**Background**

We supply feed-axis drives to builders of small machine tools, and to repair shops that order from our online catalogue and fit the drive themselves. They need an AC servo motor with flange, delivered with a spool adapter that carries it on the machine. We expect to sell 6,000 a year.

**Goals**

- 1.3 kW on a 400 V supply: 8.34 N m continuous at 1500 rpm, 23.3 N m peak, 3000 rpm top speed.
- 131,072 counts a turn, and the pole position known at power-up.
- The shaft end carries 686 N radial and 343 N axial load. Bearings last 20,000 h at rated speed under that load.
- A failed position sensor can be replaced without disturbing the rotor, so that the whole motor need not come back.
- The coupling's clamp screw, 40 mm in front of the motor face, can be reached with everything mounted.

**Constraints**

- Amplifier: 5.4 A continuous, 14 A peak; 5 V and RS-485 for the sensor.
- Motor face: 130 mm square, 110 h7 pilot 6 mm high, four M8 screws on a 145 mm circle.
- Shaft: 22 h6, 40 mm usable, tip 58 mm from the face, 6 x 6 x 25 key, M5 end thread.
- Machine: 105 mm spigot, four 16 mm holes on a 135 mm circle, 135 mm from the motor face. Couplings measure up to 70 mm across.
- Existing cables fit MS receptacles 18-10 (power) and 20-29 (sensor).
- At most 205 mm behind the motor face, 120 mm above the axis to the receptacles' tops, and 14 kg with the adapter.
- 40 °C ambient, with coolant splash: IP67 except on the shaft side.
- Making cost: about €300, adapter included.

The maker winds, machines, grinds, paints and assembles electronics in house, and buys castings, forgings, extrusions, mouldings, pressings and sheet-metal work from regular suppliers.

# The design

**Torque inside a 130 mm face**

The face settles the motor's girth. The M8 screws sit at 72.5 mm radius with 13 mm heads, so the body's shoulders must stay inside 66 mm. I make them 65 mm and give the stator 118 mm. With a 78 mm bore and a 76 mm stack, the peak torque needs 23.3 / (2π × 0.038² × 0.076) = 34 kPa of shear at the rotor, and the continuous torque 12 kPa. Surface magnets should manage that without a fan.

The length limit chooses the winding. Distributed coils would span a pole, about 36 mm at mid-slot, and I reckon their heads at 25 mm beyond each end of the stack. Coils wound on single teeth stand out 9.5 mm. The difference is 31 mm, which would turn my 185 mm motor into one of 216 mm, over the 205 allowed. So I take twelve wound teeth and eight poles.

Each tooth gets 48 turns of 0.9 mm wire, four coils in series to a phase. I estimate 0.207 Wb of linkage with warm magnets, so 5.4 A gives 1.5 × 4 × 0.207 × 5.4 × √2 = 9.5 N m. At 14 A, 0.202 Wb gives 24.0 N m. Iron and bearings take about 0.3. More turns would raise the torque but also the voltage: cold, the motor already generates about 343 V between lines at 3000 rpm, and the supply is 400 V.

The laminations are 0.5 mm electrical steel, stamped and welded in notches. Liners of aramid-faced polyester stand 2.5 mm out of the stack, moulded insulators of glass-filled PPS lift the wire over them, and a wedge of the same film as the liners closes each slot. Plain polyester is usually rated for 130 °C and PBT bears little more, while the wire is class F, for 155 °C, and a burnt liner or insulator would put 400 V on the core.

**Rotor**

Sixteen NdFeB arcs sit in two rows on a turned C45 core. Twelve teeth and eight poles cog every 15°, so I set the rows 7.5° apart, with a moulded spacer to hold the pitch. A 26 g magnet at 3000 rpm pulls 0.026 × 314² × 0.0356 = 91 N on some 870 mm² of adhesive, 0.1 MPa. Thin stainless cups catch the magnet ends as a second hold. They leave 0.6 mm to the stator, against 1.05 mm over the magnets.

**Shaft and bearings**

The front bearing's centre lies 71 mm behind the shaft tip, and the rear one 114 mm further back. The radial load therefore puts 686 × 185 / 114 = 1,113 N on the front bearing and 427 N on the rear. I make the front one a 6206 and fix it there, between a shoulder and a steel retainer. The rear 6204 floats against a 130 N wave washer. With 343 + 130 N of thrust the 6206 sees about 1.47 kN equivalent. Against 19.5 kN that gives (19.5 / 1.47)³ = 2,330 million turns, or about 26,000 h at 1500 rpm.

The C45 shaft is ground on its seats. At the inner end of the key seat, counting only the 18.5 mm left there, bending is 686 × 28.5 / 622 = 31 MPa. The peak torque adds 19 MPa of shear. Tripled for the notch, they combine to 136 MPa, and C45 bears about 200 MPa of alternating stress.

**Housing it for €300**

The frame is a 6063 extrusion with its fins drawn in, sawn to 120 mm and bored. A die-cast frame would need draft: 1.5° over that length is 3.1 mm a side, nearly as much as the 3.5 mm wall under the fins. The extrusion avoids that and needs only a cheap tool.

The stator is held by a 0.2 mm shrink fit. The mean hoop stress is 0.2 / 118 × 69,000 = 117 MPa, and about 135 MPa under the fins, where 6063-T6 yields at 170 MPa or more. The tightest fit and the holes in that wall are still to be worked out. Aluminium outgrows steel by 11 millionths per degree, so the nominal fit lets go near 170 °C.

At the loosest tolerances the fit grips only to 125 °C. Past that, in an overload, the stack could turn, tear its 400 V leads and send the axis astray. So a 2.5 mm steel pin, pressed into the frame, stands in the stack's top weld notch. The peak puts 24.0 / 0.0584 = 411 N on it, 84 MPa of shear, and its play lets the stack turn half a degree at most. The pin's hole lies under the connector box, inside the gasket, where no coolant can follow it in.

Both brackets, the encoder cover and the connector box are A380 die castings. At 6,000 a year, and at this cost, I cannot mill such ribbed shapes from solid. Only seats, faces and holes are machined. The adapter has 25 mm flanges and a 14.5 mm wall, too thick for pressure die casting, so it is a gravity casting in A356. Turning it from bar would mean starting with 8 kg for a piece of about 2.9 kg.

The adapter's 76 mm bore clears a 70 mm coupling by 3 mm all round. A slot 52 mm wide, running from the motor face to 50 mm, uncovers the clamp screw. Left open, it would let fingers reach the turning coupling. A 2 mm stainless plate therefore covers it, with gaps of about 1 mm. Two M4 screws hold the plate on a flat milled beyond the slot, and it comes off for the clamp screw.

**Reading 0.9 µm**

At the code track's 18.5 mm radius one count is 2π × 18.5 / 131,072 = 0.9 µm. A disc straight on the motor shaft would be the cheapest arrangement, but 0.01 mm of sideways movement at the rear bearing would then shift the reading by eleven counts. So the encoder has its own pair of 6801 bearings, bonded under preload. Its shaft is pulled on to the motor shaft's stub by one M4 screw.

The housing must then follow the stub's run-out without turning. A flat spring of 0.3 mm 301 strip does that, with crossed blades 0.8 mm wide. At about 68 N/mm, 0.05 mm of run-out loads the bearings with 3.4 N.

The disc has 512 lines, each interpolated 256 times. Separate U, V and W tracks give the pole position at power-up. A black moulded ring closes the disc's room, holds the emitter and carries the main board.

**Leads and water**

Three phase leads rise through an insulating bush into the connector box and take a slack turn there, so the receptacle lifts clear for soldering. Earth goes to a bare pad on the frame and separately to the box, which sits painted on rubber. The encoder harness keeps its slack under the cover's tower, away from the shaft.

O-rings of 1.5 mm cord, squeezed by a fifth, seal both frame ends and the cover. Flat gaskets seal the box and both receptacles.

**Assembly and service**

The frame goes hot over the varnished stator, with its pin running along the stack's top notch. The rear bracket follows. The rotor then enters from the front with its bearings and front bracket already on it, guided against the magnets' pull. The leads and box come next, then the encoder, built and centred on the bench, and last the cover, key, adapter and the plate over its slot.

To change the encoder, take out four cover screws, draw the cover back and pull the plug. The centre screw and two mount screws free the unit. Direct current holds the rotor on a pole while an 8 mm spanner sets the new shaft, and slots in the mount trim 2.5° each way. The rotor stays in its bearings.

**Check against the brief**

- Torque and speed: by calculation about 9.2 N m at 5.4 A and 23.7 N m at 14 A. The peak's margin is only 2%, on an estimated linkage; a field calculation must confirm the stack. The winding's heat, and its voltage at 3000 rpm under load, also need calculating. To be tested, above all the continuous torque at 40 °C: the wire runs at 8.5 A/mm².
- Shaft load and life: met by calculation, about 26,000 h against 20,000. Grease life is to be tested.
- Counts and sensor supply: planned as 512 × 256 = 131,072, on 5 V and RS-485, but the main board's interpolator, regulator and driver aren't in the model yet and must be chosen. Pole position: from the U, V and W tracks, through the same board.
- Sensor replacement: met. Clamp screw access: met, once the slot's cover is unscrewed.
- Motor face (110 mm pilot, M8 on 145 mm), shaft (22 mm, tip at 58 mm), machine seat (105 mm spigot, 135 mm out) and receptacles (18-10, 20-29): met.
- Length: met, 185 of 205 mm. Height: met, 109 of 120 mm.
- Mass: 12.5 of 14 kg estimated, to be weighed.
- IP67: open. The MS3102A receptacles have no sealed contacts and must become the environment-resisting MS3102R. Then to be tested.
- Cost: not costed, so €300 isn't shown until suppliers' prices are in. The extrusion, the castings and the encoder built in house serve it.

Some weak spots remain. The M6 bracket screws have only about 1.5 mm of metal outside their threads, and their tightening torque must be set for that. There is no winding thermostat, so protection rests on the amplifier. Before release I run the motor at 40 °C into the amplifier's overload trip, which must keep the winding within class F; if not, a thermostat goes in. The plate over the adapter's slot has no seal, so coolant can still get into the coupling space, where the front cover has no gasket and the lip-seal seat is empty. Both seals must be added. The encoder's centre screw relies on thread locker, whose hold is to be tested hot.

design.py (build123d, millimetres) builds the pieces and their assembly, and ends with product, the parts list, where each made piece names the folder of its shop programs. Its other words: bodies: what moves as one, the first standing still; joins: how the copies of a body hold; joints: a tree, each at 0 in the pose drawn; cables: drawn only; order: each copy with the way it comes from, and how far; show: about six seconds of the product at work; stands: false if it is held, hung or bolted down; mounted: what a wall, door or bench holds; part_of: the larger machine; in_place: wound, tied or threaded where it sits; yearly: how many are made in a year; spec: the ratings, loads, sizes and flows of such a product; drives: what moves each axis; tools: tool points with their payload. Part 1 of 2:

FILE: design.py
"""1.3 kW, 400 V permanent magnet servo motor with optical encoder, bolted to a spool adapter.

The shaft lies along x, with x = 0 at the motor's mounting face. Round pieces have their own z along the shaft.
"""
from functools import cache
from math import atan2, cos, degrees, radians, sin, tan

from build123d import *


# ---- Threads: ISO metric coarse
PITCH = {2.5: 0.45, 3: 0.5, 4: 0.7, 5: 0.8, 6: 1.0, 8: 1.25}
CLEAR = {2.5: 2.9, 3: 3.4, 4: 4.5, 6: 6.6, 8: 9.0}
WASHER, WASHER_T, PLAIN_T = {3: (3.2, 7), 4: (4.3, 9)}, 0.5, 0.8  # DIN 137 wave washers; ISO 7089 plain washer
TOOTHED = {3: (3.2, 6, 0.4), 4: (4.3, 8, 0.5)}  # DIN 6798 A serrated washers: bore, outside, thickness

# ---- Fits and casting practice
PLAY = 0.04  # off a spigot that centres
SHRINK_FIT = 0.06  # on the rotor core's seat
STATOR_FIT = 0.2  # shrink fit in an H7 bore: the aluminium frame grips to 170 C, and to 125 C at the loosest
BEARING_FIT = 0.01  # k5 journals
GLUE_LINE = 0.05
LEAD_IN = 0.5
STOCK = 0.5  # on the machined faces of die castings
DRAFT, CORE_DRAFT = 1.5, 3
CORD, GROOVE_W, GROOVE_DEPTH, GROOVE_LAND = 1.5, 2, 1.2, 1.5  # O-rings, squeezed by a fifth
GASKET_T, GASKET_GAP = 1, 0.8

# ---- Spool adapter
ADAPTER_D, ADAPTER_L, ADAPTER_FLANGE_T = 165, 135, 25
TUBE_D, TUBE_FILLET, ADAPTER_BORE = 105, 1.5, 76
NOSE_D, NOSE_H, NOSE_FILLET, MOUTH_D, MOUTH_DEPTH = 105, 3, 0.8, 78, 3.5
OUTPUT_PCD, OUTPUT_HOLE = 135, 16
ACCESS_W, ACCESS_L = 52, 50
ACCESS_SEAT, ACCESS_SEAT_L, ACCESS_COVER_T, ACCESS_PLAY = 46, 12, 2, 0.5  # the slot's cover lies on a flat, that far from the axis
ACCESS_SCREWS, ACCESS_THREAD = ((56, 18), (56, -18)), 7
REGISTER_DEPTH = 7
AXIS_Z = ADAPTER_D / 2

# ---- Motor face: 130 mm servo flange, 110 h7 pilot, four M8 on 145
SQUARE, CORNER_R, PLATE_T, EAR_T, EAR_W, EAR_WEB_R, FRONT_T = 130, 23, 5, 12, 19, 70, 13
PILOT_D, PILOT_H, RELIEF_D, RELIEF_DEPTH = 110, 6, 116, 0.2
MOUNT_PCD, MOUNT_ANGLE = 145, 45
TIE_R, TIE_ANGLE, TIE_SINK_D, TIE_SINK = 67, 60, 11, 6.5
PAD_WALL, PAD_POCKET_DEPTH = 2, 9

# ---- Seal cover in the pilot
SEAL_COVER_D, SEAL_COVER_T, SEAL_COVER_PLAY = 103, 8, 0.2
OIL_SEAL_D, OIL_SEAL_DEPTH, SHAFT_PASS_D = 45, 6, 32  # seat for a 28 x 45 lip seal, empty on this version
POCKETS, POCKET_R0, POCKET_R1, POCKET_DEPTH, POCKET_RIB, POCKET_CORNER, POCKET_DRAFT = 12, 26.5, 47, 5.5, 3, 2.5, 6
NARROW_POCKET_W = 12.5  # beside the screws
RETAINER_R, RETAINER_ANGLE, RETAINER_BOSS_D, RETAINER_SINK_D, RETAINER_SINK = 45, 30, 12, 8.5, 6

# ---- Frame
FRAME_L, TOP_W, SIDE_W = 120, 81, 77
FIN_T, FIN_AT = 1.6, (0, 5, 10.5, 16.5, 23.5, 30.5, 37.7)
FIN_ROOT_R, FIN_DEEPEST, FIN_SHALLOW = 62.5, 10, 2.5  # the shrink fit puts 135 MPa on the wall under the fins
TOP_GROOVE_AT, TOP_GROOVE_W, TOP_GROOVE_DEPTH = (32, 37.2), 3, 2.5
FLUTE_PITCH, FLUTE_DEPTH, FLUTES_UPRIGHT, FLUTES_ROUND, FLUTES_LEVEL, FLUTE_ANGLE = 1.4, 0.45, 9, 9, 8, 37.5
STATOR_D, STOP_D, TIE_THREAD = 118, 117, 16
LEAD_HOLE_X, LEAD_HOLE_D = -120, 10
EARTH_X, EARTH_Y, EARTH_PAD_D, EARTH_PAD_DEPTH = -112, -8, 10, 0.3  # spot-faced, and masked from the paint
BUSH_BORE, BUSH_L, BUSH_FLANGE_D, BUSH_FLANGE_T = 8, 6.5, 12, 1
BOX_THREAD = 4.7  # blind, so that no water follows the screws in
STACK_PIN_X, STACK_PIN_SINK = -104, 1.2  # under the connector box and inside its gasket, for the same reason
FRAME_END = -FRONT_T - FRAME_L

# ---- Bearings (bore, outside, width) and their seats
FRONT_BEARING, REAR_BEARING, ENCODER_BEARING = (30, 62, 16), (20, 47, 14), (12, 21, 5)
WEB_T, HUB_WALL, RIB_T, SPIGOT_L, SPIGOT_WALL = 3, 4, 3, 5, 3.5
FRONT_SHOULDER_D, REAR_SHOULDER_D = 54, 32
RETAINER_T, RETAINER_D = 4, 74
BEARING_NIP = 0.2  # the bearing stands proud; the retainer's lobes spring down on to their bosses and clamp it with 1.5 kN
CLIP_T, CLIP_GROOVE_D, CLIP_GROOVE_W, CLIP_LAND = 1.5, 28.6, 1.6, 2.4  # DIN 471, 30 mm
WAVE_D0, WAVE_D1, WAVE_T, WAVE_H = 37, 46, 0.6, 2
RECESS_X = PILOT_H - SEAL_COVER_T
FRONT_SEAT_X = RECESS_X - WEB_T
FRONT_HUB_X = FRONT_SEAT_X - FRONT_BEARING[2]
HUB_FACE_X = FRONT_HUB_X + BEARING_NIP

# ---- Rear bracket and encoder cover
REAR_T, REAR_CORNER, COVER_L, COVER_R, COVER_DRAFT = 6, 2, 46, 43, 1.2
SIDE_FINS, SIDE_FIN_PITCH, SIDE_FIN_TIP = 5, 8.7, 49
RAY_ANGLES, RAY_TIP, RAY_FLARE, COVER_FIN_TIP_T, SIDE_FIN_FLARE = (30, 40, 50), 46.5, 16, 1.2, 8
TOWER_W, TOWER_TOP, TOWER_FRONT, TOWER_BLEND = 38, 66, 6, 4
COVER_END_T, COVER_BORE, TOWER_ROOM, TOWER_CORNER, TOWER_THREAD = 3, 83, 32, 7, 8
LUG_X, LUG_Y, LUG_W, LUG_T, LUG_THREAD, LUG_BOSS_H = 28, 42.5, 9, 4, 7.2, 5
POST_R, POST_D = 35, 8
REAR_X = FRAME_END - REAR_T
REAR_HUB_H = WEB_T - REAR_T + WAVE_H + REAR_BEARING[2]
LUGS = [(sx * LUG_X, sy * LUG_Y) for sx in (1, -1) for sy in (1, -1)]

# ---- Receptacles, MIL-DTL-5015 box mount: thread, flange, hole spacing, bore, rear barrel
POWER_SHELL = (28.6, 35, 27, 24, 22)  # shell 18, 1 1/8-18 UNEF
SIGNAL_SHELL = (31.8, 38, 29.4, 27, 25)  # shell 20, 1 1/4-18 UNEF
SHELL_H, SHELL_FLANGE_T, SHELL_REAR, SHELL_FLOOR, SHELL_PITCH, SHELL_TURNS, CUP_L = 21, 2.5, 7, 5, 1.4, 11, 4
POWER_X, SIGNAL_X = -112, -164
POWER_PIN_D, POWER_PIN_H, POWER_PIN_R = 2.4, 18.5, 4.6
SIGNAL_PIN_D, SIGNAL_PIN_H, SIGNAL_PIN_RINGS = 1.6, 16, ((9, 12), (4, 5))

# ---- Connector box and rating plate
BOX_W, BOX_H, BOX_CORNER, BOX_DRAFT, BOX_STEP, BOX_STEP_H, BOX_BLEND, BOX_SKIRT = 40.5, 21.5, 2, 1.2, 2.5, 7.5, 3, 1
BOND_AT, BOND_Z, BOND_BOSS_D, BOND_THREAD = (13.8, 5.5), 13, 5.8, 5.6  # the box's own earth screw, under its roof
BOX_WALL, BOX_BOSS, BOX_HOLE_D, BOX_WINDOW_D = 2.7, 9.8, 23, 28.5
LABEL_L, LABEL_W, LABEL_T, LABEL_X = 36, 26, 0.2, -50
LUG_RING, LUG_SHEET, LUG_REACH, LUG_BARREL_Z = {3: 5.5, 4: 8}, 0.8, 9, 1.7  # ring terminals
TOP_Z = AXIS_Z + SQUARE / 2
BOX_Z = TOP_Z + GASKET_GAP
POWER_Z = BOX_Z + BOX_H + GASKET_GAP
EARTH_LUG_Z, BOND_LUG_Z = TOP_Z - EARTH_PAD_DEPTH + TOOTHED[4][2], BOX_Z + BOND_Z - TOOTHED[3][2]
SIGNAL_Z = AXIS_Z + TOWER_TOP + GASKET_GAP

# ---- Stator: 12 teeth, 48 turns of 0.9 mm grade 2 wire on each, four coils in series to a phase, in star
TEETH, BORE_D, SHEET_T, SHEETS, STACK_X = 12, 78, 0.5, 152, -37.5
TOOTH_W, SLOT_R0, SLOT_R1, SLOT_CORNER, SLOT_MOUTH = 10, 40.5, 52, 1, 3
PEG_R, PEG_D, PEG_L = 54.5, 2.5, 2.5
NOTCHES, NOTCH_W, NOTCH_DEPTH = 4, 3, 1.5  # for the welds; the frame's pin stands in the top one
LINER_T, LINER_GAP, LINER_PROUD = 0.5, 4, 2.5  # proud of both ends of the stack: 3 mm of creepage from wire to steel
WEDGE_W, WEDGE_T, WEDGE_CORNER = 9, 0.25, 2  # it laps both lips of the liner, for the same creepage at the slot's mouth
COIL_END, COIL_GAP, COIL_BEND = 6, 3, 1  # the gap is the needle's lane and parts the phases; the wire fills 65% of a coil's 57 mm2
SADDLE_WALL, SADDLE_PLAY, INNER_CHEEK_ARC, OUTER_CHEEK_W = 1.7, 0.1, 23, 24
COIL_R0, COIL_R1 = SLOT_R0 + LINER_T, SLOT_R1 - LINER_T
SADDLE_T = LINER_PROUD + COIL_BEND
CHEEK_H = SADDLE_T + COIL_END
STACK_L = SHEETS * SHEET_T
STACK_END = STACK_X - STACK_L
LINER_L = STACK_L + 2 * LINER_PROUD
TOOTH_STEP = 360 / TEETH

# ---- Rotor: 8 poles in two rows, 7.5 degrees apart against cogging
POLES, SKEW, CORE_D, CORE_L, CORE_BORE, COLLAR_W, COLLAR_H = 8, 7.5, 67, 78, 35, 2, 0.5
MAGNET_L, MAGNET_ARC, MAGNET_T, MAGNET_EDGE = 37, 40, 4.4, 2.6  # at 120 C a short circuit puts 790 kA/m on the edges; grade UH bears 880
SPACER_D, SPACER_PLAY, FINGER_L = 72.5, 0.3, 6
SLEEVE_T, SLEEVE_L, SLEEVE_CORNER, SLEEVE_HOLE = 0.4, 14, 1, 50
SLEEVE_R = CORE_D / 2 + MAGNET_T + 2 * GLUE_LINE
CORE_X = STACK_X - STACK_L / 2
CORE_FRONT, CORE_END = CORE_X + CORE_L / 2, CORE_X - CORE_L / 2

# ---- Shaft: 22 h6 end with a DIN 6885 A key 6 x 6 x 25 and an M5 centre thread
SHAFT_D, SHAFT_TIP, SHAFT_USE, NECK_D, TIP_THREAD = 22, 58, 40, 28, 12
KEY_W, KEY_L, KEY_DEPTH, KEY_X, KEY_FIT = 6, 25, 3.5, 42, 0.02  # the seat is P9
COLLAR_D, REAR_NECK_D, TAIL_D, STUB_D, STUB_L, STUB_THREAD = 38, 26, 16, 8, 6, 8
CENTRE_R = {5: 3.4, 4: 2.6}  # 60 degree centres at the mouths of both threads
REAR_SEAT_X = FRAME_END + REAR_HUB_H

# ---- Encoder, measured backward from its housing's rear face
ENCODER_X, ENCODER_D, ENCODER_PLATE_T, ENCODER_HUB_D, ENCODER_HUB_H, ENCODER_LIP_D = -157, 62, 3, 27, 12, 18.5
ENCODER_SEAT_D = ENCODER_BEARING[1] + PLAY  # room for retaining compound
SHIM_D0, SHIM_D1, SHIM_T = 18.5, 20.9, 0.3  # parts the outer rings, so that the inner rings can be bonded under preload
ENCODER_BEARING_Z = (-2 * ENCODER_BEARING[2], SHIM_T - ENCODER_BEARING[2])
FOOT_R, FOOT_D, FOOT_THREAD = 20, 7, 6.6
SPRING_T, SPRING_D, SPRING_W, SPRING_WINDOW, BLADE_W, SLIT_W, SLIT_L = 0.3, 74, 64, (50, 32), 0.8, 1, 35
TAB_W, TAB_TRIM = 11, 3  # slots of that length turn the housing 2.5 degrees each way
QUILL_L, QUILL_STEP_D, QUILL_FLANGE_D, QUILL_NECK_D, QUILL_TOP, QUILL_FLATS, QUILL_FLAT_L = 15, 14.5, 20, 10, 14.5, 8, 4
DISC_D, DISC_T, DISC_Z, DISC_PLAY, TRACK_R = 44, 1, 3.8, 0.2, 18.5  # the play lets the tracks be centred before the adhesive cures
ARRAY_W, ARRAY_T, RETICLE_W, RETICLE_T = 5, 0.9, 4, 1.5  # the reticle is 0.6 from the disc, less solder and adhesive; all its windows lie within 3.4 mm
RING_H, RING_WALL, RING_SCREW_R, RING_SCREW_ANGLE, RING_BOSS_D, RING_THREAD = 7, 1.6, 27.5, 90, 5.8, 6
RING_PEG_R, RING_PEG_ANGLES, RING_PEG_D, RING_PEG_L, RING_PEG_PLAY = 28.4, (30, 150), 2, 2, 0.1
HOLDER_W, HOLDER_R, HOLDER_T, HOLDER_Z0, HOLDER_Z1 = 9, 14.5, 2.6, 5.8, 11
LED_D, LED_L, LED_BEAM_D, LED_FLANGE_D, LED_FLANGE_T, LED_LEG_L, LED_LEG_PITCH = 4.7, 5, 4, 5.4, 0.4, 3, 2.54  # TO-46 can with a collimating lens
BOARD_T, BOARD_HOLE_D, BOARD_SCREW_HOLE, NOTCH_PLAY = 1.6, 12, 2.7, 0.4
FLEX_SLOT, FLEX_AT, EMITTER_PADS = (1.4, 6.5), (18.5, -TRACK_R), ((-8, -18.5), (-8, -22))
FLEX_SOCKET_X, FLEX_SOCKET_H, FLEX_MOUTH = 10.5, 2, 4.4  # Hirose FH12, on both boards
DETECTOR_L, DETECTOR_W, DETECTOR_T, DETECTOR_AT = 28, 13, 0.8, (0, -TRACK_R)
DOWEL_D, DOWEL_L, DOWEL_FIT, DOWEL_PLAY, DOWELS = 2.5, 6, 0.02, 0.05, ((-11, -TRACK_R), (5.5, -22.8))
HEADER_AT, HEADER_PINS, HEADER_PITCH, HEADER_L, HEADER_W, HEADER_H, PLUG_H = (0, 15), 5, 1.25, 9.5, 4.25, 4.05, 7.3  # JST GH
POST_X = REAR_X - SPIGOT_L
FOOT_H = POST_X - SPRING_T - ENCODER_X
TAIL_X = ENCODER_X + QUILL_L


# ======== Shared sketches and features

def lean(depth, angle=DRAFT):
    """How far a drafted wall moves over its depth."""
    return depth * tan(radians(angle))


def polar(radius, angle):
    return radius * cos(radians(angle)), radius * sin(radians(angle))


def outline(points, plane=Plane.XY):
    """A closed polygon; a third number rounds that corner."""
    with BuildSketch(plane) as sketch:
        Polygon(*[p[:2] for p in points], align=None)
        for x, y, radius in (p for p in points if len(p) == 3):
            fillet(sketch.vertices().sort_by_distance((x, y, 0))[0], radius)
    return sketch.sketch


def section(points):
    """Half a section of a round piece, as (radius, z)."""
    return outline(points, Plane.XZ)


def tube(d0, d1, z0, z1):
    return section([(d0 / 2, z0), (d1 / 2, z0), (d1 / 2, z1), (d0 / 2, z1)])


def sector(r0, r1, arc):
    """Part of a ring, about +x."""
    with BuildSketch() as sketch:
        Circle(r1)
        Circle(r0, mode=Mode.SUBTRACT)
        add(outline([(0, 0), polar(2 * r1, -arc / 2), polar(2 * r1, arc / 2)]), mode=Mode.INTERSECT)
    return sketch.sketch


def spigot(bore, z, way):
    """From shoulder to end: a spigot for that bore, with its O-ring groove and lead-in."""
    r, root = (bore - PLAY) / 2, bore / 2 - GROOVE_DEPTH
    steps = [(r, 0), (r, GROOVE_LAND), (root, GROOVE_LAND), (root, GROOVE_LAND + GROOVE_W), (r, GROOVE_LAND + GROOVE_W),
             (r, SPIGOT_L - LEAD_IN), (r - LEAD_IN, SPIGOT_L)]
    return [(radius, z + way * along) for radius, along in steps]


def drill_depth(size, thread):
    return thread + 2 * PITCH[size]


def tapped(size, depth):
    """A blind tapped hole, down from z = 0, with its tap drill's run-on and point."""
    core, floor = (size - PITCH[size]) / 2, -drill_depth(size, depth)
    with BuildPart() as hole:
        revolve(section([(0, 0), (0, floor - 0.6 * core), (core, floor), (core, -depth), (size / 2, -depth), (size / 2, 0)]))
    return hole.part


def wall_boss(d, reach):
    """A screw boss that runs into the wall on its +x side."""
    with BuildSketch() as sketch:
        Circle(d / 2)
        Rectangle(reach, d, align=(Align.MIN, Align.CENTER))
    return sketch.sketch


def body_outline(z=0):
    """The motor's cross-shaped outline, with round shoulders that clear the mounting screws."""
    with BuildSketch(Plane.XY.offset(z)) as sketch:
        Circle(SQUARE / 2)
        Rectangle(STATOR_D, STATOR_D, mode=Mode.INTERSECT)
        Rectangle(TOP_W, SQUARE)
        Rectangle(SQUARE, SIDE_W)
    return sketch.sketch


# ======== Spool adapter

def adapter_section():
    rim, waist, back, nose = ADAPTER_D / 2, TUBE_D / 2, ADAPTER_L - ADAPTER_FLANGE_T, ADAPTER_L + NOSE_H
    return [(PILOT_D / 2 + LEAD_IN, 0), (rim - LEAD_IN, 0), (rim, LEAD_IN), (rim, ADAPTER_FLANGE_T), (waist, ADAPTER_FLANGE_T, TUBE_FILLET),
            (waist, back, TUBE_FILLET), (rim, back), (rim, ADAPTER_L - LEAD_IN), (rim - LEAD_IN, ADAPTER_L), (NOSE_D / 2, ADAPTER_L, NOSE_FILLET),
            (NOSE_D / 2, nose - LEAD_IN), (NOSE_D / 2 - LEAD_IN, nose), (MOUTH_D / 2, nose), (MOUTH_D / 2, nose - MOUTH_DEPTH),
            (ADAPTER_BORE / 2, nose - MOUTH_DEPTH), (ADAPTER_BORE / 2, REGISTER_DEPTH), (PILOT_D / 2, REGISTER_DEPTH), (PILOT_D / 2, LEAD_IN)]


def make_spool_adapter():
    with BuildPart() as adapter:
        revolve(section(adapter_section()))
        with Locations((0, 0, ADAPTER_FLANGE_T)), PolarLocations(MOUNT_PCD / 2, 4, MOUNT_ANGLE):
            Hole(8 / 2, ADAPTER_FLANGE_T)
        with Locations((0, 0, ADAPTER_L)), PolarLocations(OUTPUT_PCD / 2, 4, MOUNT_ANGLE):
            Hole(OUTPUT_HOLE / 2, ADAPTER_FLANGE_T)
        with BuildSketch():  # access to the coupling's clamp screw
            Rectangle(ADAPTER_D, ACCESS_W, align=(Align.MAX, Align.CENTER))
        extrude(amount=ACCESS_L, mode=Mode.SUBTRACT)
        with BuildSketch(Plane.XY.offset(ACCESS_L)), Locations((-ACCESS_SEAT, 0)):  # the flat for the slot's cover
            Rectangle(ADAPTER_D, ACCESS_W, align=(Align.MAX, Align.CENTER))
        extrude(amount=ACCESS_SEAT_L, mode=Mode.SUBTRACT)
        with Locations(Plane((-ACCESS_SEAT, 0, 0), x_dir=(0, 0, 1), z_dir=(-1, 0, 0))), Locations(*ACCESS_SCREWS):
            add(tapped(4, ACCESS_THREAD), mode=Mode.SUBTRACT)
    return adapter.part


def make_access_cover():
    """A plate that keeps fingers out of the adapter's slot. x counts from the motor's face, and z = 0 lies on the flat."""
    end = ACCESS_L + ACCESS_SEAT_L - ACCESS_PLAY
    with BuildPart() as cover:
        with BuildSketch():
            with Locations(((REGISTER_DEPTH + end) / 2, 0)):
                RectangleRounded(end - REGISTER_DEPTH, ACCESS_W - ACCESS_PLAY, 1)
            with Locations(*ACCESS_SCREWS):
                Circle(CLEAR[4] / 2, mode=Mode.SUBTRACT)
        extrude(amount=ACCESS_COVER_T)
    return cover.part


# ======== Front bracket, seal cover and bearing retainer

def rim_channels(inside):
    """They thin the bracket's rim from behind, between the screws, where the frame's end covers them."""
    mouth, slope = -FRONT_T - STOCK, CORE_DRAFT + 0.4
    floor = mouth + PAD_POCKET_DEPTH
    with BuildPart() as channels:
        with BuildSketch(Plane.XY.offset(mouth)):
            Circle(SQUARE / 2 - PAD_WALL)
            Rectangle(SIDE_W - 2 * PAD_WALL, SQUARE - 2 * PAD_WALL)
            Rectangle(SQUARE - 2 * PAD_WALL, SIDE_W - 2 * PAD_WALL)
        extrude(amount=PAD_POCKET_DEPTH, taper=slope)
        revolve(section([(0, mouth), (inside, mouth), (inside + lean(PAD_POCKET_DEPTH, slope), floor), (0, floor)]), mode=Mode.SUBTRACT)
        with BuildSketch(Plane.XY.offset(floor)), PolarLocations(TIE_R, 4, TIE_ANGLE):
            RectangleRounded(2 * TIE_SINK_D, TIE_SINK_D + 4, 2)
        extrude(amount=-PAD_POCKET_DEPTH, taper=slope, mode=Mode.SUBTRACT)
    return channels.part


@cache
def front_bracket_casting():  # hub, ribs, bosses and spigot
    pilot, recess, ring = PILOT_D / 2 + STOCK, SEAL_COVER_D / 2 - STOCK, STATOR_D / 2 + STOCK
    seat, hub, room = FRONT_BEARING[1] / 2 - STOCK, FRONT_BEARING[1] / 2 + HUB_WALL, STATOR_D / 2 - SPIGOT_WALL
    ring_end, hub_end, web = -FRONT_T - SPIGOT_L - STOCK, HUB_FACE_X - STOCK, FRONT_SEAT_X - STOCK
    hole = FRONT_SHOULDER_D / 2 - STOCK
    with BuildPart() as casting:
        with BuildSketch(Plane.XY.offset(STOCK)):
            RectangleRounded(SQUARE, SQUARE, CORNER_R)
        extrude(amount=-PLATE_T - STOCK, taper=DRAFT)
        extrude(body_outline(STOCK), amount=-FRONT_T - 2 * STOCK, taper=DRAFT)
        with BuildSketch(Plane.XY.offset(STOCK)):  # ears, on webs between the pads
            Circle(EAR_WEB_R)
            Rectangle(STATOR_D, STATOR_D, mode=Mode.INTERSECT)
            with PolarLocations(MOUNT_PCD / 2 - EAR_W / 2, 4, MOUNT_ANGLE):
                SlotCenterToCenter(EAR_W, EAR_W)
        extrude(amount=-EAR_T - STOCK, taper=DRAFT)
        revolve(section([(0, ring_end), (ring, ring_end), (ring + lean(SPIGOT_L), -FRONT_T), (pilot + lean(PILOT_H), 0), (pilot, PILOT_H), (0, PILOT_H)]))
        revolve(section([(0, hub_end), (room, hub_end), (room + lean(3, CORE_DRAFT), hub_end), (room - lean(13, CORE_DRAFT), web, 1.5), (0, web)]), mode=Mode.SUBTRACT)
        revolve(section([(0, hub_end), (hub, hub_end), (hub + lean(web - hub_end), web), (0, web)]))
        with BuildSketch(Plane.XY.offset(web)):  # ribs; three of them carry the retainer's bosses
            with PolarLocations((hub + room) / 2, 6, RETAINER_ANGLE):
                Rectangle(room - hub + 3, RIB_T + 0.5)
        extrude(amount=-FRONT_T - web, taper=CORE_DRAFT)
        with BuildSketch(Plane.XY.offset(web)):
            with PolarLocations(RETAINER_R, 3, RETAINER_ANGLE):
                Circle(RETAINER_BOSS_D / 2)
        extrude(amount=hub_end - web, taper=CORE_DRAFT)
        with Locations((0, 0, hub_end)), PolarLocations(RETAINER_R, 3, RETAINER_ANGLE):  # cored, then drilled
            Cone(CLEAR[4] / 2 - 0.2, CLEAR[4] / 2 - 0.2 - lean(web - hub_end - 2, 2.5), web - hub_end - 2, align=(Align.CENTER, Align.CENTER, Align.MIN), mode=Mode.SUBTRACT)
        revolve(section([(0, hub_end), (seat, hub_end), (seat - lean(web - hub_end, 2.5), web, 0.8), (hole, web), (hole - lean(4, 5), RECESS_X + STOCK),
                         (recess - lean(SEAL_COVER_T, CORE_DRAFT + 1), RECESS_X + STOCK, 0.8), (recess, PILOT_H), (0, PILOT_H)]), mode=Mode.SUBTRACT)
        for radius, angle, mouth, depth in ((MOUNT_PCD / 2, MOUNT_ANGLE, CLEAR[8], FRONT_T + 2), (TIE_R, TIE_ANGLE, CLEAR[6], FRONT_T + 2),
                                            (TIE_R, TIE_ANGLE, TIE_SINK_D, TIE_SINK)):  # cored, then drilled
            with Locations((0, 0, STOCK)), PolarLocations(radius, 4, angle):
                Cone(mouth / 2 - 0.2 - lean(depth, 3.5), mouth / 2 - 0.2, depth, align=(Align.CENTER, Align.CENTER, Align.MAX), mode=Mode.SUBTRACT)
        add(rim_channels(ring + 0.3), mode=Mode.SUBTRACT)
    return casting.part


def make_front_bracket():
    pilot, recess, seat, hole, out = (PILOT_D - PLAY / 2) / 2, SEAL_COVER_D / 2, FRONT_BEARING[1] / 2, FRONT_SHOULDER_D / 2, SQUARE
    with BuildPart() as bracket:
        add(front_bracket_casting())
        revolve(section([(out, 0), (RELIEF_D / 2, 0), (pilot, -RELIEF_DEPTH), (pilot, PILOT_H - LEAD_IN), (pilot - LEAD_IN, PILOT_H), (out, PILOT_H)]), mode=Mode.SUBTRACT)
        revolve(section([(0, PILOT_H), (recess, PILOT_H), (recess, RECESS_X), (hole, RECESS_X), (hole, FRONT_SEAT_X), (seat, FRONT_SEAT_X),
                         (seat, HUB_FACE_X + LEAD_IN), (seat + LEAD_IN, HUB_FACE_X), (recess + 1, HUB_FACE_X), (recess + 1, -FRONT_T - SPIGOT_L),
                         *spigot(STATOR_D, -FRONT_T, -1)[::-1], (out, -FRONT_T), (out, FRONT_HUB_X - 1), (0, FRONT_HUB_X - 1)]), mode=Mode.SUBTRACT)
        with PolarLocations(MOUNT_PCD / 2, 4, MOUNT_ANGLE):
            Hole(CLEAR[8] / 2)
        with PolarLocations(TIE_R, 4, TIE_ANGLE):
            CounterBoreHole(CLEAR[6] / 2, TIE_SINK_D / 2, TIE_SINK)
        with PolarLocations(RETAINER_R, 3, RETAINER_ANGLE):
            Hole(CLEAR[4] / 2)
    return bracket.part


def screw_rib():
    """A wedge about +x, each flank parallel to the next rib."""
    step = 360 / POCKETS
    tip = (NARROW_POCKET_W + POCKET_RIB / 2) / sin(radians(step))
    spread = (SEAL_COVER_D / 2 - tip) * tan(radians(step))
    return outline([(tip, 0), (SEAL_COVER_D / 2, -spread), (SEAL_COVER_D / 2, spread)])


@cache
def seal_cover_casting():
    """Its back is z = 0."""
    rim, seat, lip = SEAL_COVER_D / 2 + STOCK, OIL_SEAL_D / 2 - STOCK, SHAFT_PASS_D / 2 - STOCK
    floor = SEAL_COVER_T - OIL_SEAL_DEPTH + STOCK
    with BuildPart() as casting:
        revolve(section([(lip - lean(3, 6), -STOCK), (rim, -STOCK), (rim - lean(SEAL_COVER_T, 2), SEAL_COVER_T), (seat, SEAL_COVER_T),
                         (seat - lean(OIL_SEAL_DEPTH, 4.5), floor, 0.8), (lip, floor)]))
        with BuildSketch(Plane.XY.offset(SEAL_COVER_T)) as pockets:
            Circle(POCKET_R1)
            Circle(POCKET_R0, mode=Mode.SUBTRACT)
            with PolarLocations(RETAINER_R, POCKETS):
                Rectangle(RETAINER_R, POCKET_RIB, mode=Mode.SUBTRACT)
            with PolarLocations(0, 3, RETAINER_ANGLE):  # the ribs that carry the screws widen outward
                add(screw_rib(), mode=Mode.SUBTRACT)
            fillet(pockets.vertices(), POCKET_CORNER)
        extrude(amount=-POCKET_DEPTH, taper=POCKET_DRAFT, mode=Mode.SUBTRACT)
        floors = [face for face in casting.faces().filter_by(Plane.XY).filter_by_position(Axis.Z, 1, SEAL_COVER_T - 1) if not face.inner_wires()]
        fillet([edge for face in floors for edge in face.edges()], 1.2)
    return casting.part


def make_seal_cover():
    rim, seat, lip, floor = (SEAL_COVER_D - SEAL_COVER_PLAY) / 2, OIL_SEAL_D / 2, SHAFT_PASS_D / 2, SEAL_COVER_T - OIL_SEAL_DEPTH
    with BuildPart() as cover:
        add(seal_cover_casting())
        revolve(section([(0, -1), (rim + 1, -1), (rim + 1, SEAL_COVER_T), (rim - LEAD_IN, SEAL_COVER_T), (rim, SEAL_COVER_T - LEAD_IN), (rim, LEAD_IN),
                         (rim - LEAD_IN, 0), (lip, 0), (lip, floor), (seat, floor), (seat, SEAL_COVER_T - LEAD_IN), (seat + LEAD_IN, SEAL_COVER_T),
                         (0, SEAL_COVER_T)]), mode=Mode.SUBTRACT)
        with Locations((0, 0, SEAL_COVER_T)), PolarLocations(RETAINER_R, 3, RETAINER_ANGLE):
            CounterBoreHole(CLEAR[4] / 2, RETAINER_SINK_D / 2, RETAINER_SINK)
    return cover.part


def make_bearing_retainer():
    with BuildPart() as retainer:
        with BuildSketch() as plate:
            Circle(RETAINER_D / 2)
            with PolarLocations(RETAINER_R - RETAINER_BOSS_D / 2, 3, RETAINER_ANGLE):
                SlotCenterToCenter(RETAINER_BOSS_D, RETAINER_BOSS_D + 2)
            fillet([v for v in plate.vertices() if abs(Vector(v).length - RETAINER_D / 2) < 0.01 and abs(v.Y) > 1], RETAINER_T)
            Circle(FRONT_SHOULDER_D / 2, mode=Mode.SUBTRACT)
        extrude(amount=RETAINER_T)
        with PolarLocations(RETAINER_R, 3, RETAINER_ANGLE):
            Hole(4 / 2)
    return retainer.part


# ======== Frame

def fin_grooves():
    """Middle, width and depth of the grooves on the frame's +x side; those over the tie screw are shallow."""
    fins = sorted({way * at for at in FIN_AT for way in (1, -1)})
    tie = polar(TIE_R, TIE_ANGLE - 90)[1]
    for low, high in zip(fins, fins[1:]):
        middle, width = (low + high) / 2, high - low - FIN_T
        depth = min(SQUARE / 2 - (FIN_ROOT_R ** 2 - (abs(middle) - width / 4) ** 2) ** 0.5, FIN_DEEPEST)
        yield middle, width, FIN_SHALLOW if abs(middle - tie) < 8 else depth


@cache
def frame_section():
    """The extruded outline: fins on the sides, two grooves at each edge of top and bottom, fluted shoulders."""
    half, flute = SQUARE / 2, FLUTE_DEPTH * 2 ** 0.5
    with BuildSketch() as sketch:
        add(body_outline())
        for middle, width, depth in fin_grooves():
            with Locations((half, middle), (-half, -middle)):
                RectangleRounded(2 * depth, width, 1.2, mode=Mode.SUBTRACT)
        with Locations(*[(sx * at, sy * half) for at in TOP_GROOVE_AT for sx in (1, -1) for sy in (1, -1)]):
            RectangleRounded(TOP_GROOVE_W, 2 * TOP_GROOVE_DEPTH, 1, mode=Mode.SUBTRACT)
        flutes = [((TOP_W / 2, half - (n + 1.2) * FLUTE_PITCH), 0) for n in range(FLUTES_UPRIGHT)]
        flutes += [((half - (n + 1.2) * FLUTE_PITCH, SIDE_W / 2), 0) for n in range(FLUTES_LEVEL)]
        flutes += [(polar(half, angle), angle) for angle in (FLUTE_ANGLE + n * FLUTE_PITCH / radians(half) for n in range(FLUTES_ROUND))]
        with Locations(*[Location((sx * x, sy * y), sx * sy * angle + 45) for (x, y), angle in flutes for sx in (1, -1) for sy in (1, -1)]):
            Rectangle(flute, flute, mode=Mode.SUBTRACT)
    return sketch.sketch


def frame_bore():
    """From the front: the stator's seat, then its stop, which also centres the rear bracket."""
    seat, stop, step = STATOR_D / 2, STOP_D / 2, STACK_END + FRONT_T
    return [(seat + LEAD_IN, 0), (seat, -1), (seat, step), (stop, step), (stop, 1 - FRAME_L), (stop + LEAD_IN, -FRAME_L)]


def make_frame():
    """Its front end is z = 0."""
    top = Plane((0, SQUARE / 2, FRONT_T), x_dir=(0, 0, 1), z_dir=(0, 1, 0))
    with BuildPart() as frame:
        extrude(frame_section(), amount=FRAME_L, dir=(0, 0, -1))
        revolve(section([(0, 0), *frame_bore(), (0, -FRAME_L)]), mode=Mode.SUBTRACT)
        with PolarLocations(TIE_R, 4, TIE_ANGLE), Locations(Location(), Location((0, 0, -FRAME_L), (180, 0, 0))):
            add(tapped(6, TIE_THREAD), mode=Mode.SUBTRACT)
        with Locations(top):
            with Locations((LEAD_HOLE_X, 0)):
                Hole(LEAD_HOLE_D / 2, FIN_DEEPEST)
            with Locations((EARTH_X, EARTH_Y)):
                CounterBoreHole(4 / 2, EARTH_PAD_D / 2, EARTH_PAD_DEPTH, FIN_DEEPEST)
            with Locations((STACK_PIN_X, 0)):
                Hole((DOWEL_D - DOWEL_FIT) / 2, FIN_DEEPEST)
            with Locations((POWER_X, 0)), GridLocations(POWER_SHELL[2], POWER_SHELL[2], 2, 2):
                add(tapped(3, BOX_THREAD), mode=Mode.SUBTRACT)
    return frame.part


# ======== Rear bracket and encoder cover

@cache
def rear_bracket_casting():  # hub, ribs, bosses and spigots
    """z = 0 lies on the frame's rear end."""
    ring, room, web, back = STOP_D / 2 + STOCK, STOP_D / 2 - SPIGOT_WALL, WEB_T - REAR_T + STOCK, -REAR_T - STOCK
    seat, hub, hole = REAR_BEARING[1] / 2 - STOCK, REAR_BEARING[1] / 2 + HUB_WALL, REAR_SHOULDER_D / 2 - STOCK
    ring_end, hub_end, collar, collar_end = SPIGOT_L + STOCK, REAR_HUB_H + STOCK, COVER_BORE / 2 + STOCK, back - SPIGOT_L
    with BuildPart() as casting:
        with BuildSketch(Plane.XY.offset(STOCK)) as plate:
            add(body_outline())
            fillet(plate.vertices(), REAR_CORNER)
        extrude(amount=-REAR_T - 2 * STOCK, taper=DRAFT + 0.5)
        revolve(section([(0, STOCK), (ring + lean(SPIGOT_L, 2), STOCK), (ring, ring_end), (0, ring_end)]))
        revolve(section([(0, web), (room - lean(8, CORE_DRAFT + 0.5), web, 1.5), (room, ring_end), (0, ring_end)]), mode=Mode.SUBTRACT)
        revolve(section([(0, web), (hub + lean(hub_end - web), web), (hub, hub_end), (0, hub_end)]))
        with BuildSketch(Plane.XY.offset(web)):
            with Locations(*[Location(polar((hub + room) / 2, angle), angle) for angle in (0, 180, *(degrees(atan2(y, x)) for x, y in LUGS))]):
                Rectangle(room - hub + 3, RIB_T + 0.5)
        extrude(amount=SPIGOT_L, taper=CORE_DRAFT)
        with BuildSketch(Plane.XY.offset(web)), Locations(*[Location((x, y), degrees(atan2(y, x))) for x, y in LUGS]):
            add(wall_boss(LUG_W + 1, 6))
        extrude(amount=LUG_BOSS_H - web, taper=CORE_DRAFT)
        revolve(section([(collar - 4.5, back), (collar - 4, collar_end), (collar, collar_end), (collar + lean(SPIGOT_L, 2), back)]))
        with BuildSketch(Plane.XY.offset(back)), PolarLocations(POST_R, 2, 90):
            Circle(POST_D / 2 + 0.5)
        extrude(amount=-SPIGOT_L, taper=CORE_DRAFT)
        revolve(section([(0, back), (hole, back), (hole - lean(4, 5), web), (seat - lean(hub_end - web, 2.5), web, 0.8), (seat, hub_end), (0, hub_end)]), mode=Mode.SUBTRACT)
    return casting.part


def make_rear_bracket():
    seat, hole, floor, out = REAR_BEARING[1] / 2, REAR_SHOULDER_D / 2, WEB_T - REAR_T, SQUARE
    hub, end = seat + HUB_WALL + 1, -REAR_T - SPIGOT_L
    with BuildPart() as bracket:
        add(rear_bracket_casting())
        revolve(section([(out, 0), *spigot(STOP_D, 0, 1), (hub, SPIGOT_L), (hub, REAR_HUB_H), (seat + LEAD_IN, REAR_HUB_H), (seat, REAR_HUB_H - LEAD_IN),
                         (seat, floor), (hole, floor), (hole, end), *spigot(COVER_BORE, -REAR_T, -1)[::-1], (out, -REAR_T), (out, end - 1), (0, end - 1),
                         (0, REAR_HUB_H + 1), (out, REAR_HUB_H + 1)]), mode=Mode.SUBTRACT)
        with PolarLocations(TIE_R, 4, TIE_ANGLE):
            Hole(CLEAR[6] / 2)
        with PolarLocations(POST_R, 2, 90):
            Hole(3 / 2)
        with Locations(*[Location((x, y, -REAR_T), (180, 0, 0)) for x, y in LUGS]):
            add(tapped(4, LUG_THREAD), mode=Mode.SUBTRACT)
    return bracket.part


def cover_fin(root, tip, flare):
    """One fin along +x from root to tip, thinner toward its tip and toward the cover's closed end."""
    def across(z):
        grow = lean(COVER_L - z, COVER_DRAFT)
        half = COVER_FIN_TIP_T / 2 + grow * 0.7
        foot = half + lean(tip - root, flare)
        return outline([(root + grow, -foot), (tip + grow, -half), (tip + grow, half), (root + grow, foot)], Plane.XY.offset(z))
    with BuildPart() as fin:
        loft([across(-STOCK), across(COVER_L)], ruled=True)
    return fin.part


def tower_blend(way):
    """The cove between one side of the tower and the barrel."""
    def across(z):
        side, barrel = TOWER_W / 2 + lean(COVER_L - z, 1), COVER_R + lean(COVER_L - z, COVER_DRAFT)
        x = side + TOWER_BLEND
        y = ((barrel + TOWER_BLEND) ** 2 - x ** 2) ** 0.5
        with BuildSketch(Plane.XY.offset(z)) as cove:
            add(outline([(way * x, y), (way * (side - 1), y), (way * x * 0.8, y * 0.8)]))
            with Locations((way * x, y)):
                Circle(TOWER_BLEND - 0.02, mode=Mode.SUBTRACT)
        return cove.sketch
    with BuildPart() as blend:
        loft([across(TOWER_FRONT), across(COVER_L)], ruled=True)
    return blend.part


def tower_room():
    """The shaft under the encoder receptacle."""
    with BuildPart() as room:
        with BuildSketch(Plane((0, TOWER_TOP + STOCK, REAR_X - SIGNAL_X), z_dir=(0, 1, 0))) as shaft:
            Rectangle(TOWER_ROOM, TOWER_ROOM)
            chamfer(shaft.vertices(), TOWER_CORNER)
            fillet(shaft.vertices(), 3)
        extrude(amount=COVER_R * 0.75 - TOWER_TOP, taper=2)
    return room.part


def cover_room():
    mouth = COVER_BORE / 2 - STOCK
    return section([(0, -STOCK), (mouth, -STOCK), (mouth - lean(COVER_L, DRAFT), COVER_L - COVER_END_T, 2), (0, COVER_L - COVER_END_T)])


@cache
def encoder_cover_casting():
    """Its mouth is z = 0, and z points away from the motor."""
    top, foot = TOWER_TOP + STOCK, COVER_R * 0.8
    with BuildPart() as casting:
        revolve(section([(0, -STOCK), (COVER_R + lean(COVER_L, COVER_DRAFT), -STOCK), (COVER_R, COVER_L), (0, COVER_L)]))
        for n in range(SIDE_FINS):
            y = (n - (SIDE_FINS - 1) / 2) * SIDE_FIN_PITCH
            with Locations(Location((0, y)), Location((0, y), 180)):
                add(cover_fin((COVER_R ** 2 - y ** 2) ** 0.5 - 1.5, SIDE_FIN_TIP, SIDE_FIN_FLARE))
        with Locations(*[Rot(0, 0, half + way * angle) for angle in RAY_ANGLES for way in (1, -1) for half in (0, 180)]):
            add(cover_fin(COVER_R - 1, RAY_TIP, RAY_FLARE))
        with BuildSketch(Plane.XY.offset(-STOCK)), Locations(*[(x, y - y / LUG_Y * LUG_W / 2) for x, y in LUGS]):
            SlotCenterToCenter(LUG_W, LUG_W, rotation=90)
        extrude(amount=LUG_T + STOCK, taper=CORE_DRAFT)
        with BuildPart() as tower:
            wide = TOWER_W / 2 + lean(COVER_L - TOWER_FRONT, 1)
            extrude(outline([(-wide, TOWER_FRONT - 1), (wide, TOWER_FRONT - 1), (TOWER_W / 2, COVER_L), (-TOWER_W / 2, COVER_L)], Plane.XZ.offset(-foot)),
                    amount=top - foot, dir=(0, 1, 0))
            split(bisect_by=Plane((0, top, TOWER_FRONT), z_dir=(0, -lean(1), 1)))
        add([tower_blend(way) for way in (1, -1)])
        revolve(cover_room(), mode=Mode.SUBTRACT)
        add(tower_room(), mode=Mode.SUBTRACT)
    return casting.part


def make_encoder_cover():
    bore, top = COVER_BORE / 2, Plane((0, TOWER_TOP, REAR_X - SIGNAL_X), x_dir=(1, 0, 0), z_dir=(0, 1, 0))
    with BuildPart() as cover:
        add(encoder_cover_casting())
        revolve(section([(0, -1), (SQUARE, -1), (SQUARE, 0), (bore + LEAD_IN, 0), (bore, 1), (bore, SPIGOT_L + LEAD_IN), (0, SPIGOT_L + LEAD_IN)]), mode=Mode.SUBTRACT)
        split(bisect_by=top, keep=Keep.BOTTOM)
        with Locations(*LUGS):
            Hole(CLEAR[4] / 2)
        with Locations(top), GridLocations(SIGNAL_SHELL[2], SIGNAL_SHELL[2], 2, 2):
            add(tapped(3, TOWER_THREAD), mode=Mode.SUBTRACT)
    return cover.part


# ======== Connector box, its gasket and the rating plate

def box_room():
    inside = BOX_W - 2 * BOX_WALL
    with BuildPart() as room:
        with BuildSketch() as cross:
            Rectangle(inside, 2 * BOX_BOSS)
            Rectangle(2 * BOX_BOSS, inside)
            fillet([v for v in cross.vertices() if Vector(v).length < inside / 2], 3)
            fillet([v for v in cross.vertices() if Vector(v).length > inside / 2 + 1], 2)
        extrude(amount=BOX_H - BOX_WALL, taper=2.3)
        fillet(room.edges().group_by(Axis.Z)[-1], 0.8)
        with BuildSketch(Plane.XY.offset(BOND_Z)), Locations(BOND_AT):  # the earth screw's boss, in one corner
            with Locations((BOND_BOSS_D / 2, BOND_BOSS_D / 2)):
                RectangleRounded(2 * BOND_BOSS_D, 2 * BOND_BOSS_D, BOND_BOSS_D / 2)
        extrude(amount=BOX_H - BOND_Z, taper=-CORE_DRAFT - 1, mode=Mode.SUBTRACT)
    return room.part


@cache
def connector_box_casting():
    """Its front wall flows out into a foot."""
    wall = lambda z: BOX_W / 2 - lean(z, BOX_DRAFT)
    low, high = BOX_STEP_H - BOX_STEP / 2, BOX_STEP_H + BOX_STEP / 2
    with BuildPart() as box:
        extrude(section([(-wall(0), 0), (wall(0) + BOX_STEP, 0), (wall(low) + BOX_STEP, low, BOX_BLEND), (wall(high), high, BOX_BLEND),
                         (wall(BOX_H), BOX_H), (-wall(BOX_H), BOX_H)]), amount=BOX_W, both=True)
        extrude(outline([(-wall(0), 0), (wall(0), 0), (wall(BOX_H), BOX_H), (-wall(BOX_H), BOX_H)], Plane.YZ), amount=BOX_W, both=True, mode=Mode.INTERSECT)
        fillet([edge for edge in box.edges() if edge.bounding_box().size.Z > 0.1], BOX_CORNER)
        fillet(box.edges().group_by(Axis.Z)[-1], 0.8)
        add(box_room(), mode=Mode.SUBTRACT)
        revolve(section([(0, BOX_H - BOX_WALL), (BOX_HOLE_D / 2 + lean(BOX_WALL, 6), BOX_H - BOX_WALL), (BOX_HOLE_D / 2, BOX_H), (0, BOX_H)]), mode=Mode.SUBTRACT)
        with GridLocations(POWER_SHELL[2], POWER_SHELL[2], 2, 2):  # cored screw holes
            Cone(CLEAR[3] / 2 + lean(BOX_H, 2.1), CLEAR[3] / 2, BOX_H, align=(Align.CENTER, Align.CENTER, Align.MIN), mode=Mode.SUBTRACT)
    return box.part


def make_connector_box():
    with BuildPart() as box:
        add(connector_box_casting())
        with Locations(Location((*BOND_AT, BOND_Z), (180, 0, 0))):
            add(tapped(3, BOND_THREAD), mode=Mode.SUBTRACT)
    return box.part


def make_box_gasket():
    with BuildPart() as gasket:
        with BuildSketch():
            with Locations((BOX_STEP / 2, 0)):
                RectangleRounded(BOX_W + BOX_STEP + 2 * BOX_SKIRT, BOX_W + 2 * BOX_SKIRT, BOX_CORNER + BOX_SKIRT)
            Circle(BOX_WINDOW_D / 2, mode=Mode.SUBTRACT)
            with GridLocations(POWER_SHELL[2], POWER_SHELL[2], 2, 2):
                Circle(CLEAR[3] / 2, mode=Mode.SUBTRACT)
        extrude(amount=GASKET_T)
    return gasket.part


def make_rating_plate():
    with BuildPart() as plate:
        with BuildSketch():
            RectangleRounded(LABEL_L, LABEL_W, 1)
        extrude(amount=LABEL_T)
    return plate.part


# ======== Stator

def slot_half_width(radius, inset=0):
    return radius * tan(radians(TOOTH_STEP / 2)) - (TOOTH_W / 2 + inset) / cos(radians(TOOTH_STEP / 2))


def slot(inset=0):
    """A winding slot about +x, its bottom square to each tooth; or what a lining of that thickness leaves of it."""
    near, far, corner = SLOT_R0 + inset, SLOT_R1 - inset, SLOT_CORNER - inset
    top, root = slot_half_width(near, inset), Vector(far, TOOTH_W / 2 + inset).rotate(Axis.Z, -TOOTH_STEP / 2)
    return outline([(near, -top, corner), (root.X, root.Y, corner), (far / cos(radians(TOOTH_STEP / 2)), 0, corner), (root.X, -root.Y, corner), (near, top, corner)])


def make_stator_lamination():
    with BuildPart() as lamination:
        with BuildSketch():
            Circle((STATOR_D + STATOR_FIT) / 2)
            Circle(BORE_D / 2, mode=Mode.SUBTRACT)
            with PolarLocations(0, TEETH, TOOTH_STEP / 2):
                add(slot(), mode=Mode.SUBTRACT)
            with PolarLocations(SLOT_R0, TEETH, TOOTH_STEP / 2):
                Rectangle(2 * SLOT_MOUTH, SLOT_MOUTH, mode=Mode.SUBTRACT)
            with PolarLocations(PEG_R, TEETH):
                Circle(PEG_D / 2, mode=Mode.SUBTRACT)
            with PolarLocations(STATOR_D / 2, NOTCHES):
                RectangleRounded(2 * NOTCH_DEPTH, NOTCH_W, 0.3, mode=Mode.SUBTRACT)
        extrude(amount=SHEET_T)
    return lamination.part


def make_slot_liner():
    with BuildPart() as liner:
        with BuildSketch():
            add(slot())
            add(slot(LINER_T), mode=Mode.SUBTRACT)
            with Locations((SLOT_R0, 0)):
                Rectangle(LINER_GAP, LINER_GAP, mode=Mode.SUBTRACT)
        extrude(amount=LINER_L)
    return liner.part


def make_slot_wedge():
    """A strip of film that is pushed in under the coils after winding, and shuts the slot's mouth."""
    with BuildPart() as wedge:
        with BuildSketch():
            RectangleRounded(WEDGE_W, LINER_L, WEDGE_CORNER)
        extrude(amount=WEDGE_T)
    return wedge.part

def make_tooth_insulator():
    """It carries the tooth on between the liners' ends: a saddle lifts the wire over them, two cheeks keep the coil, and a peg locates it in the yoke."""
    half, shoe, yoke = (TOOTH_W - SADDLE_PLAY) / 2, (BORE_D / 2 + SADDLE_PLAY, SLOT_R0 - SADDLE_PLAY), SLOT_R1 + SADDLE_PLAY
    start, end = sum(shoe) / 2, yoke + SADDLE_WALL / 2
    with BuildPart() as insulator:
        extrude(outline([(-half, 0), (half, 0), (half - 0.1, SADDLE_T, COIL_BEND), (0.1 - half, SADDLE_T, COIL_BEND)], Plane.YZ.offset(start)), amount=end - start, dir=(1, 0, 0))
        with BuildSketch(), Locations((PEG_R, 0)):
            RectangleRounded(2 * PEG_D, TOOTH_W - 2, 1.5)
        extrude(amount=SADDLE_WALL, taper=CORE_DRAFT)
        with BuildSketch():
            add(sector(*shoe, INNER_CHEEK_ARC))
            with Locations((end, 0)):
                RectangleRounded(SADDLE_WALL, OUTER_CHEEK_W, 0.5)
        extrude(amount=CHEEK_H, taper=0.7)
        with BuildSketch(), Locations(((COIL_R0 + COIL_R1) / 2, 0)):
            RectangleRounded(COIL_R1 - COIL_R0 - 1, 2 * (half - SADDLE_WALL), 1.5)
        extrude(amount=SADDLE_T - SADDLE_WALL, taper=CORE_DRAFT, mode=Mode.SUBTRACT)
        with BuildSketch(), Locations((PEG_R, 0)):
            Circle(PEG_D / 2 - 0.1)
        extrude(amount=-PEG_L, taper=CORE_DRAFT)
    return insulator.part


def make_coil():  # the turns on one tooth, as one body
    """The middle of the stack is z = 0."""
    inside, length = TOOTH_W + 2 * LINER_T, STACK_L + 2 * SADDLE_T
    with BuildPart() as coil:
        for radius in (COIL_R0, COIL_R1):
            with BuildSketch(Plane.YZ.offset(radius)):
                RectangleRounded(2 * radius * tan(radians(TOOTH_STEP / 2)) - COIL_GAP, length + 2 * COIL_END, COIL_END + COIL_BEND)
        loft(ruled=True)
        with BuildSketch(Plane.YZ):
            RectangleRounded(inside, length, COIL_BEND)
        extrude(amount=STATOR_D / 2, mode=Mode.SUBTRACT)
        chamfer(coil.faces().sort_by(Axis.X)[0].edges() + coil.faces().sort_by(Axis.X)[-1].edges(), SLOT_CORNER - LINER_T - 0.1)
    return coil.part


# ======== Rotor

def shaft_steps():
    """Diameter, start and end of each step, from the tip back."""
    ends = [(SHAFT_D - BEARING_FIT, SHAFT_TIP - SHAFT_USE), (NECK_D, FRONT_SEAT_X + CLIP_GROOVE_W + CLIP_LAND), (FRONT_BEARING[0] + BEARING_FIT, FRONT_HUB_X),
            (COLLAR_D, CORE_FRONT), (CORE_BORE + SHRINK_FIT, CORE_END - 1), (REAR_NECK_D, REAR_SEAT_X), (REAR_BEARING[0] + BEARING_FIT, REAR_SEAT_X - REAR_BEARING[2] - 1),
            (TAIL_D, TAIL_X), (STUB_D - PLAY / 2, TAIL_X - STUB_L)]
    return [(d, start, end) for (d, end), start in zip(ends, [SHAFT_TIP] + [end for _, end in ends])]


def shaft_profile():
    """Each step leads in with a chamfer on the side that faces its end of the shaft."""
    points = []
    for d, start, end in shaft_steps():
        points += [(d / 2 - LEAD_IN, start), (d / 2, start - LEAD_IN)] if start >= FRONT_HUB_X else [(d / 2, start)]
        points += [(d / 2, end + LEAD_IN), (d / 2 - LEAD_IN, end)] if end <= CORE_FRONT else [(d / 2, end)]
    return points


def make_shaft():
    with BuildPart() as shaft:
        revolve(section([(0, TAIL_X - STUB_L), *shaft_profile()[::-1], (0, SHAFT_TIP)]))
        revolve(tube(CLIP_GROOVE_D, COLLAR_D, FRONT_SEAT_X, FRONT_SEAT_X + CLIP_GROOVE_W), mode=Mode.SUBTRACT)
        with BuildSketch(Plane((0, SHAFT_D / 2 - KEY_DEPTH, KEY_X), x_dir=(0, 0, 1), z_dir=(0, 1, 0))):
            SlotOverall(KEY_L, KEY_W - KEY_FIT)
        extrude(amount=KEY_W, mode=Mode.SUBTRACT)
        for end, size, depth in ((Location((0, 0, SHAFT_TIP)), 5, TIP_THREAD), (Location((0, 0, TAIL_X - STUB_L), (180, 0, 0)), 4, STUB_THREAD)):
            with Locations(end):
                add(tapped(size, depth), mode=Mode.SUBTRACT)
                Cone(0, CENTRE_R[size], CENTRE_R[size] / tan(radians(30)), align=(Align.CENTER, Align.CENTER, Align.MAX), mode=Mode.SUBTRACT)
    return shaft.part


def core_profile():
    r, end, collar = CORE_D / 2, CORE_L / 2, COLLAR_W / 2
    return [(r - LEAD_IN, end), (r, end - LEAD_IN), (r, collar), (r + COLLAR_H, collar), (r + COLLAR_H, -collar), (r, -collar), (r, LEAD_IN - end), (r - LEAD_IN, -end)]


def make_rotor_core():
    bore, end = CORE_BORE / 2, CORE_L / 2
    with BuildPart() as core:
        revolve(section([(bore + LEAD_IN, -end), *core_profile()[::-1], (bore + LEAD_IN, end), (bore, end - LEAD_IN), (bore, LEAD_IN - end)]))
    return core.part


def make_magnet():
    seat, half = CORE_D / 2 + GLUE_LINE, MAGNET_ARC / 2
    with BuildPart() as magnet:
        with BuildSketch():
            with BuildLine():
                back = ThreePointArc(polar(seat, half), (seat, 0), polar(seat, -half))
                crown = ThreePointArc(polar(seat + MAGNET_EDGE, -half), (seat + MAGNET_T, 0), polar(seat + MAGNET_EDGE, half))
                Line(back @ 1, crown @ 0)
                Line(crown @ 1, back @ 0)
            make_face()
        extrude(amount=MAGNET_L, dir=(0, 0, 1))
    return magnet.part


def make_magnet_spacer():
    """A ring on the core's collar. Its fingers stand between the magnets, and set the pitch of each row and the skew between them."""
    inside, outside, step = (CORE_D + SPACER_PLAY) / 2 + COLLAR_H, SPACER_D / 2, 360 / POLES
    finger = sector(inside + 0.1, outside - 0.1, step - MAGNET_ARC - 2 * degrees(GLUE_LINE / inside))
    with BuildPart() as spacer:
        revolve(tube(2 * inside, 2 * outside, -COLLAR_W / 2, COLLAR_W / 2))
        for way, turn in ((1, 0), (-1, SKEW)):
            with BuildSketch(Plane.XY.offset(way * COLLAR_W / 2)), PolarLocations(0, POLES, step / 2 + turn):
                add(finger)
            extrude(amount=way * FINGER_L, taper=0.7)
    return spacer.part


def make_magnet_sleeve():
    """A drawn cup; z = 0 lies on the core's end."""
    with BuildPart() as sleeve:
        revolve(section([(SLEEVE_HOLE / 2, -SLEEVE_T), (SLEEVE_R + SLEEVE_T, -SLEEVE_T, SLEEVE_CORNER + SLEEVE_T), (SLEEVE_R + SLEEVE_T, SLEEVE_L),
                         (SLEEVE_R, SLEEVE_L), (SLEEVE_R, 0, SLEEVE_CORNER), (SLEEVE_HOLE / 2, 0)]))
    return sleeve.part


# ======== Encoder

@cache
def encoder_housing_casting():
    rim, hub, seat, lip = ENCODER_D / 2, ENCODER_HUB_D / 2, ENCODER_BEARING[1] / 2 - STOCK, ENCODER_LIP_D / 2 - STOCK
    floor = STOCK - 2 * ENCODER_BEARING[2]
    with BuildPart() as casting:
        with BuildSketch(Plane.XY.offset(-ENCODER_PLATE_T)), PolarLocations(FOOT_R - FOOT_D / 2, 2):
            SlotCenterToCenter(FOOT_D, FOOT_D + 1)
        extrude(amount=ENCODER_PLATE_T - FOOT_H - STOCK, taper=CORE_DRAFT)
        with BuildSketch(Plane.XY.offset(-ENCODER_PLATE_T)), PolarLocations(RING_SCREW_R, 3, RING_SCREW_ANGLE):
            Circle(RING_BOSS_D / 2)
        extrude(amount=ENCODER_PLATE_T - RING_THREAD, taper=CORE_DRAFT)
        revolve(section([(0, -ENCODER_HUB_H), (hub, -ENCODER_HUB_H), (hub + lean(9, 2), -ENCODER_PLATE_T, 1), (rim - lean(3, CORE_DRAFT), -ENCODER_PLATE_T), (rim, STOCK), (0, STOCK)]))
        revolve(section([(0, -FOOT_H - 1), (hub - 1, -FOOT_H - 1), (hub - 1.2, -ENCODER_HUB_H), (lip, -ENCODER_HUB_H), (lip - lean(3, 6), floor),
                         (seat - lean(10, CORE_DRAFT + 0.5), floor), (seat, STOCK), (0, STOCK)]), mode=Mode.SUBTRACT)
    return casting.part


def make_encoder_housing():
    rim, seat, lip, floor = ENCODER_D / 2 + 1, ENCODER_SEAT_D / 2, ENCODER_LIP_D / 2, -2 * ENCODER_BEARING[2]
    with BuildPart() as housing:
        add(encoder_housing_casting())
        revolve(section([(lip, -FOOT_H), (rim, -FOOT_H), (rim, 0), (seat + LEAD_IN, 0), (seat, -LEAD_IN), (seat, floor), (lip, floor)]), mode=Mode.INTERSECT)
        with PolarLocations(RING_SCREW_R, 3, RING_SCREW_ANGLE):
            Hole(2.5 / 2)
        with Locations(*[polar(RING_PEG_R, angle) for angle in RING_PEG_ANGLES]):
            Hole(RING_PEG_D / 2)
        with Locations(*DOWELS):
            Hole((DOWEL_D - DOWEL_FIT) / 2)
        with PolarLocations(FOOT_R, 2), Locations(Location((0, 0, -FOOT_H), (180, 0, 0))):
            add(tapped(3, FOOT_THREAD), mode=Mode.SUBTRACT)
    return housing.part
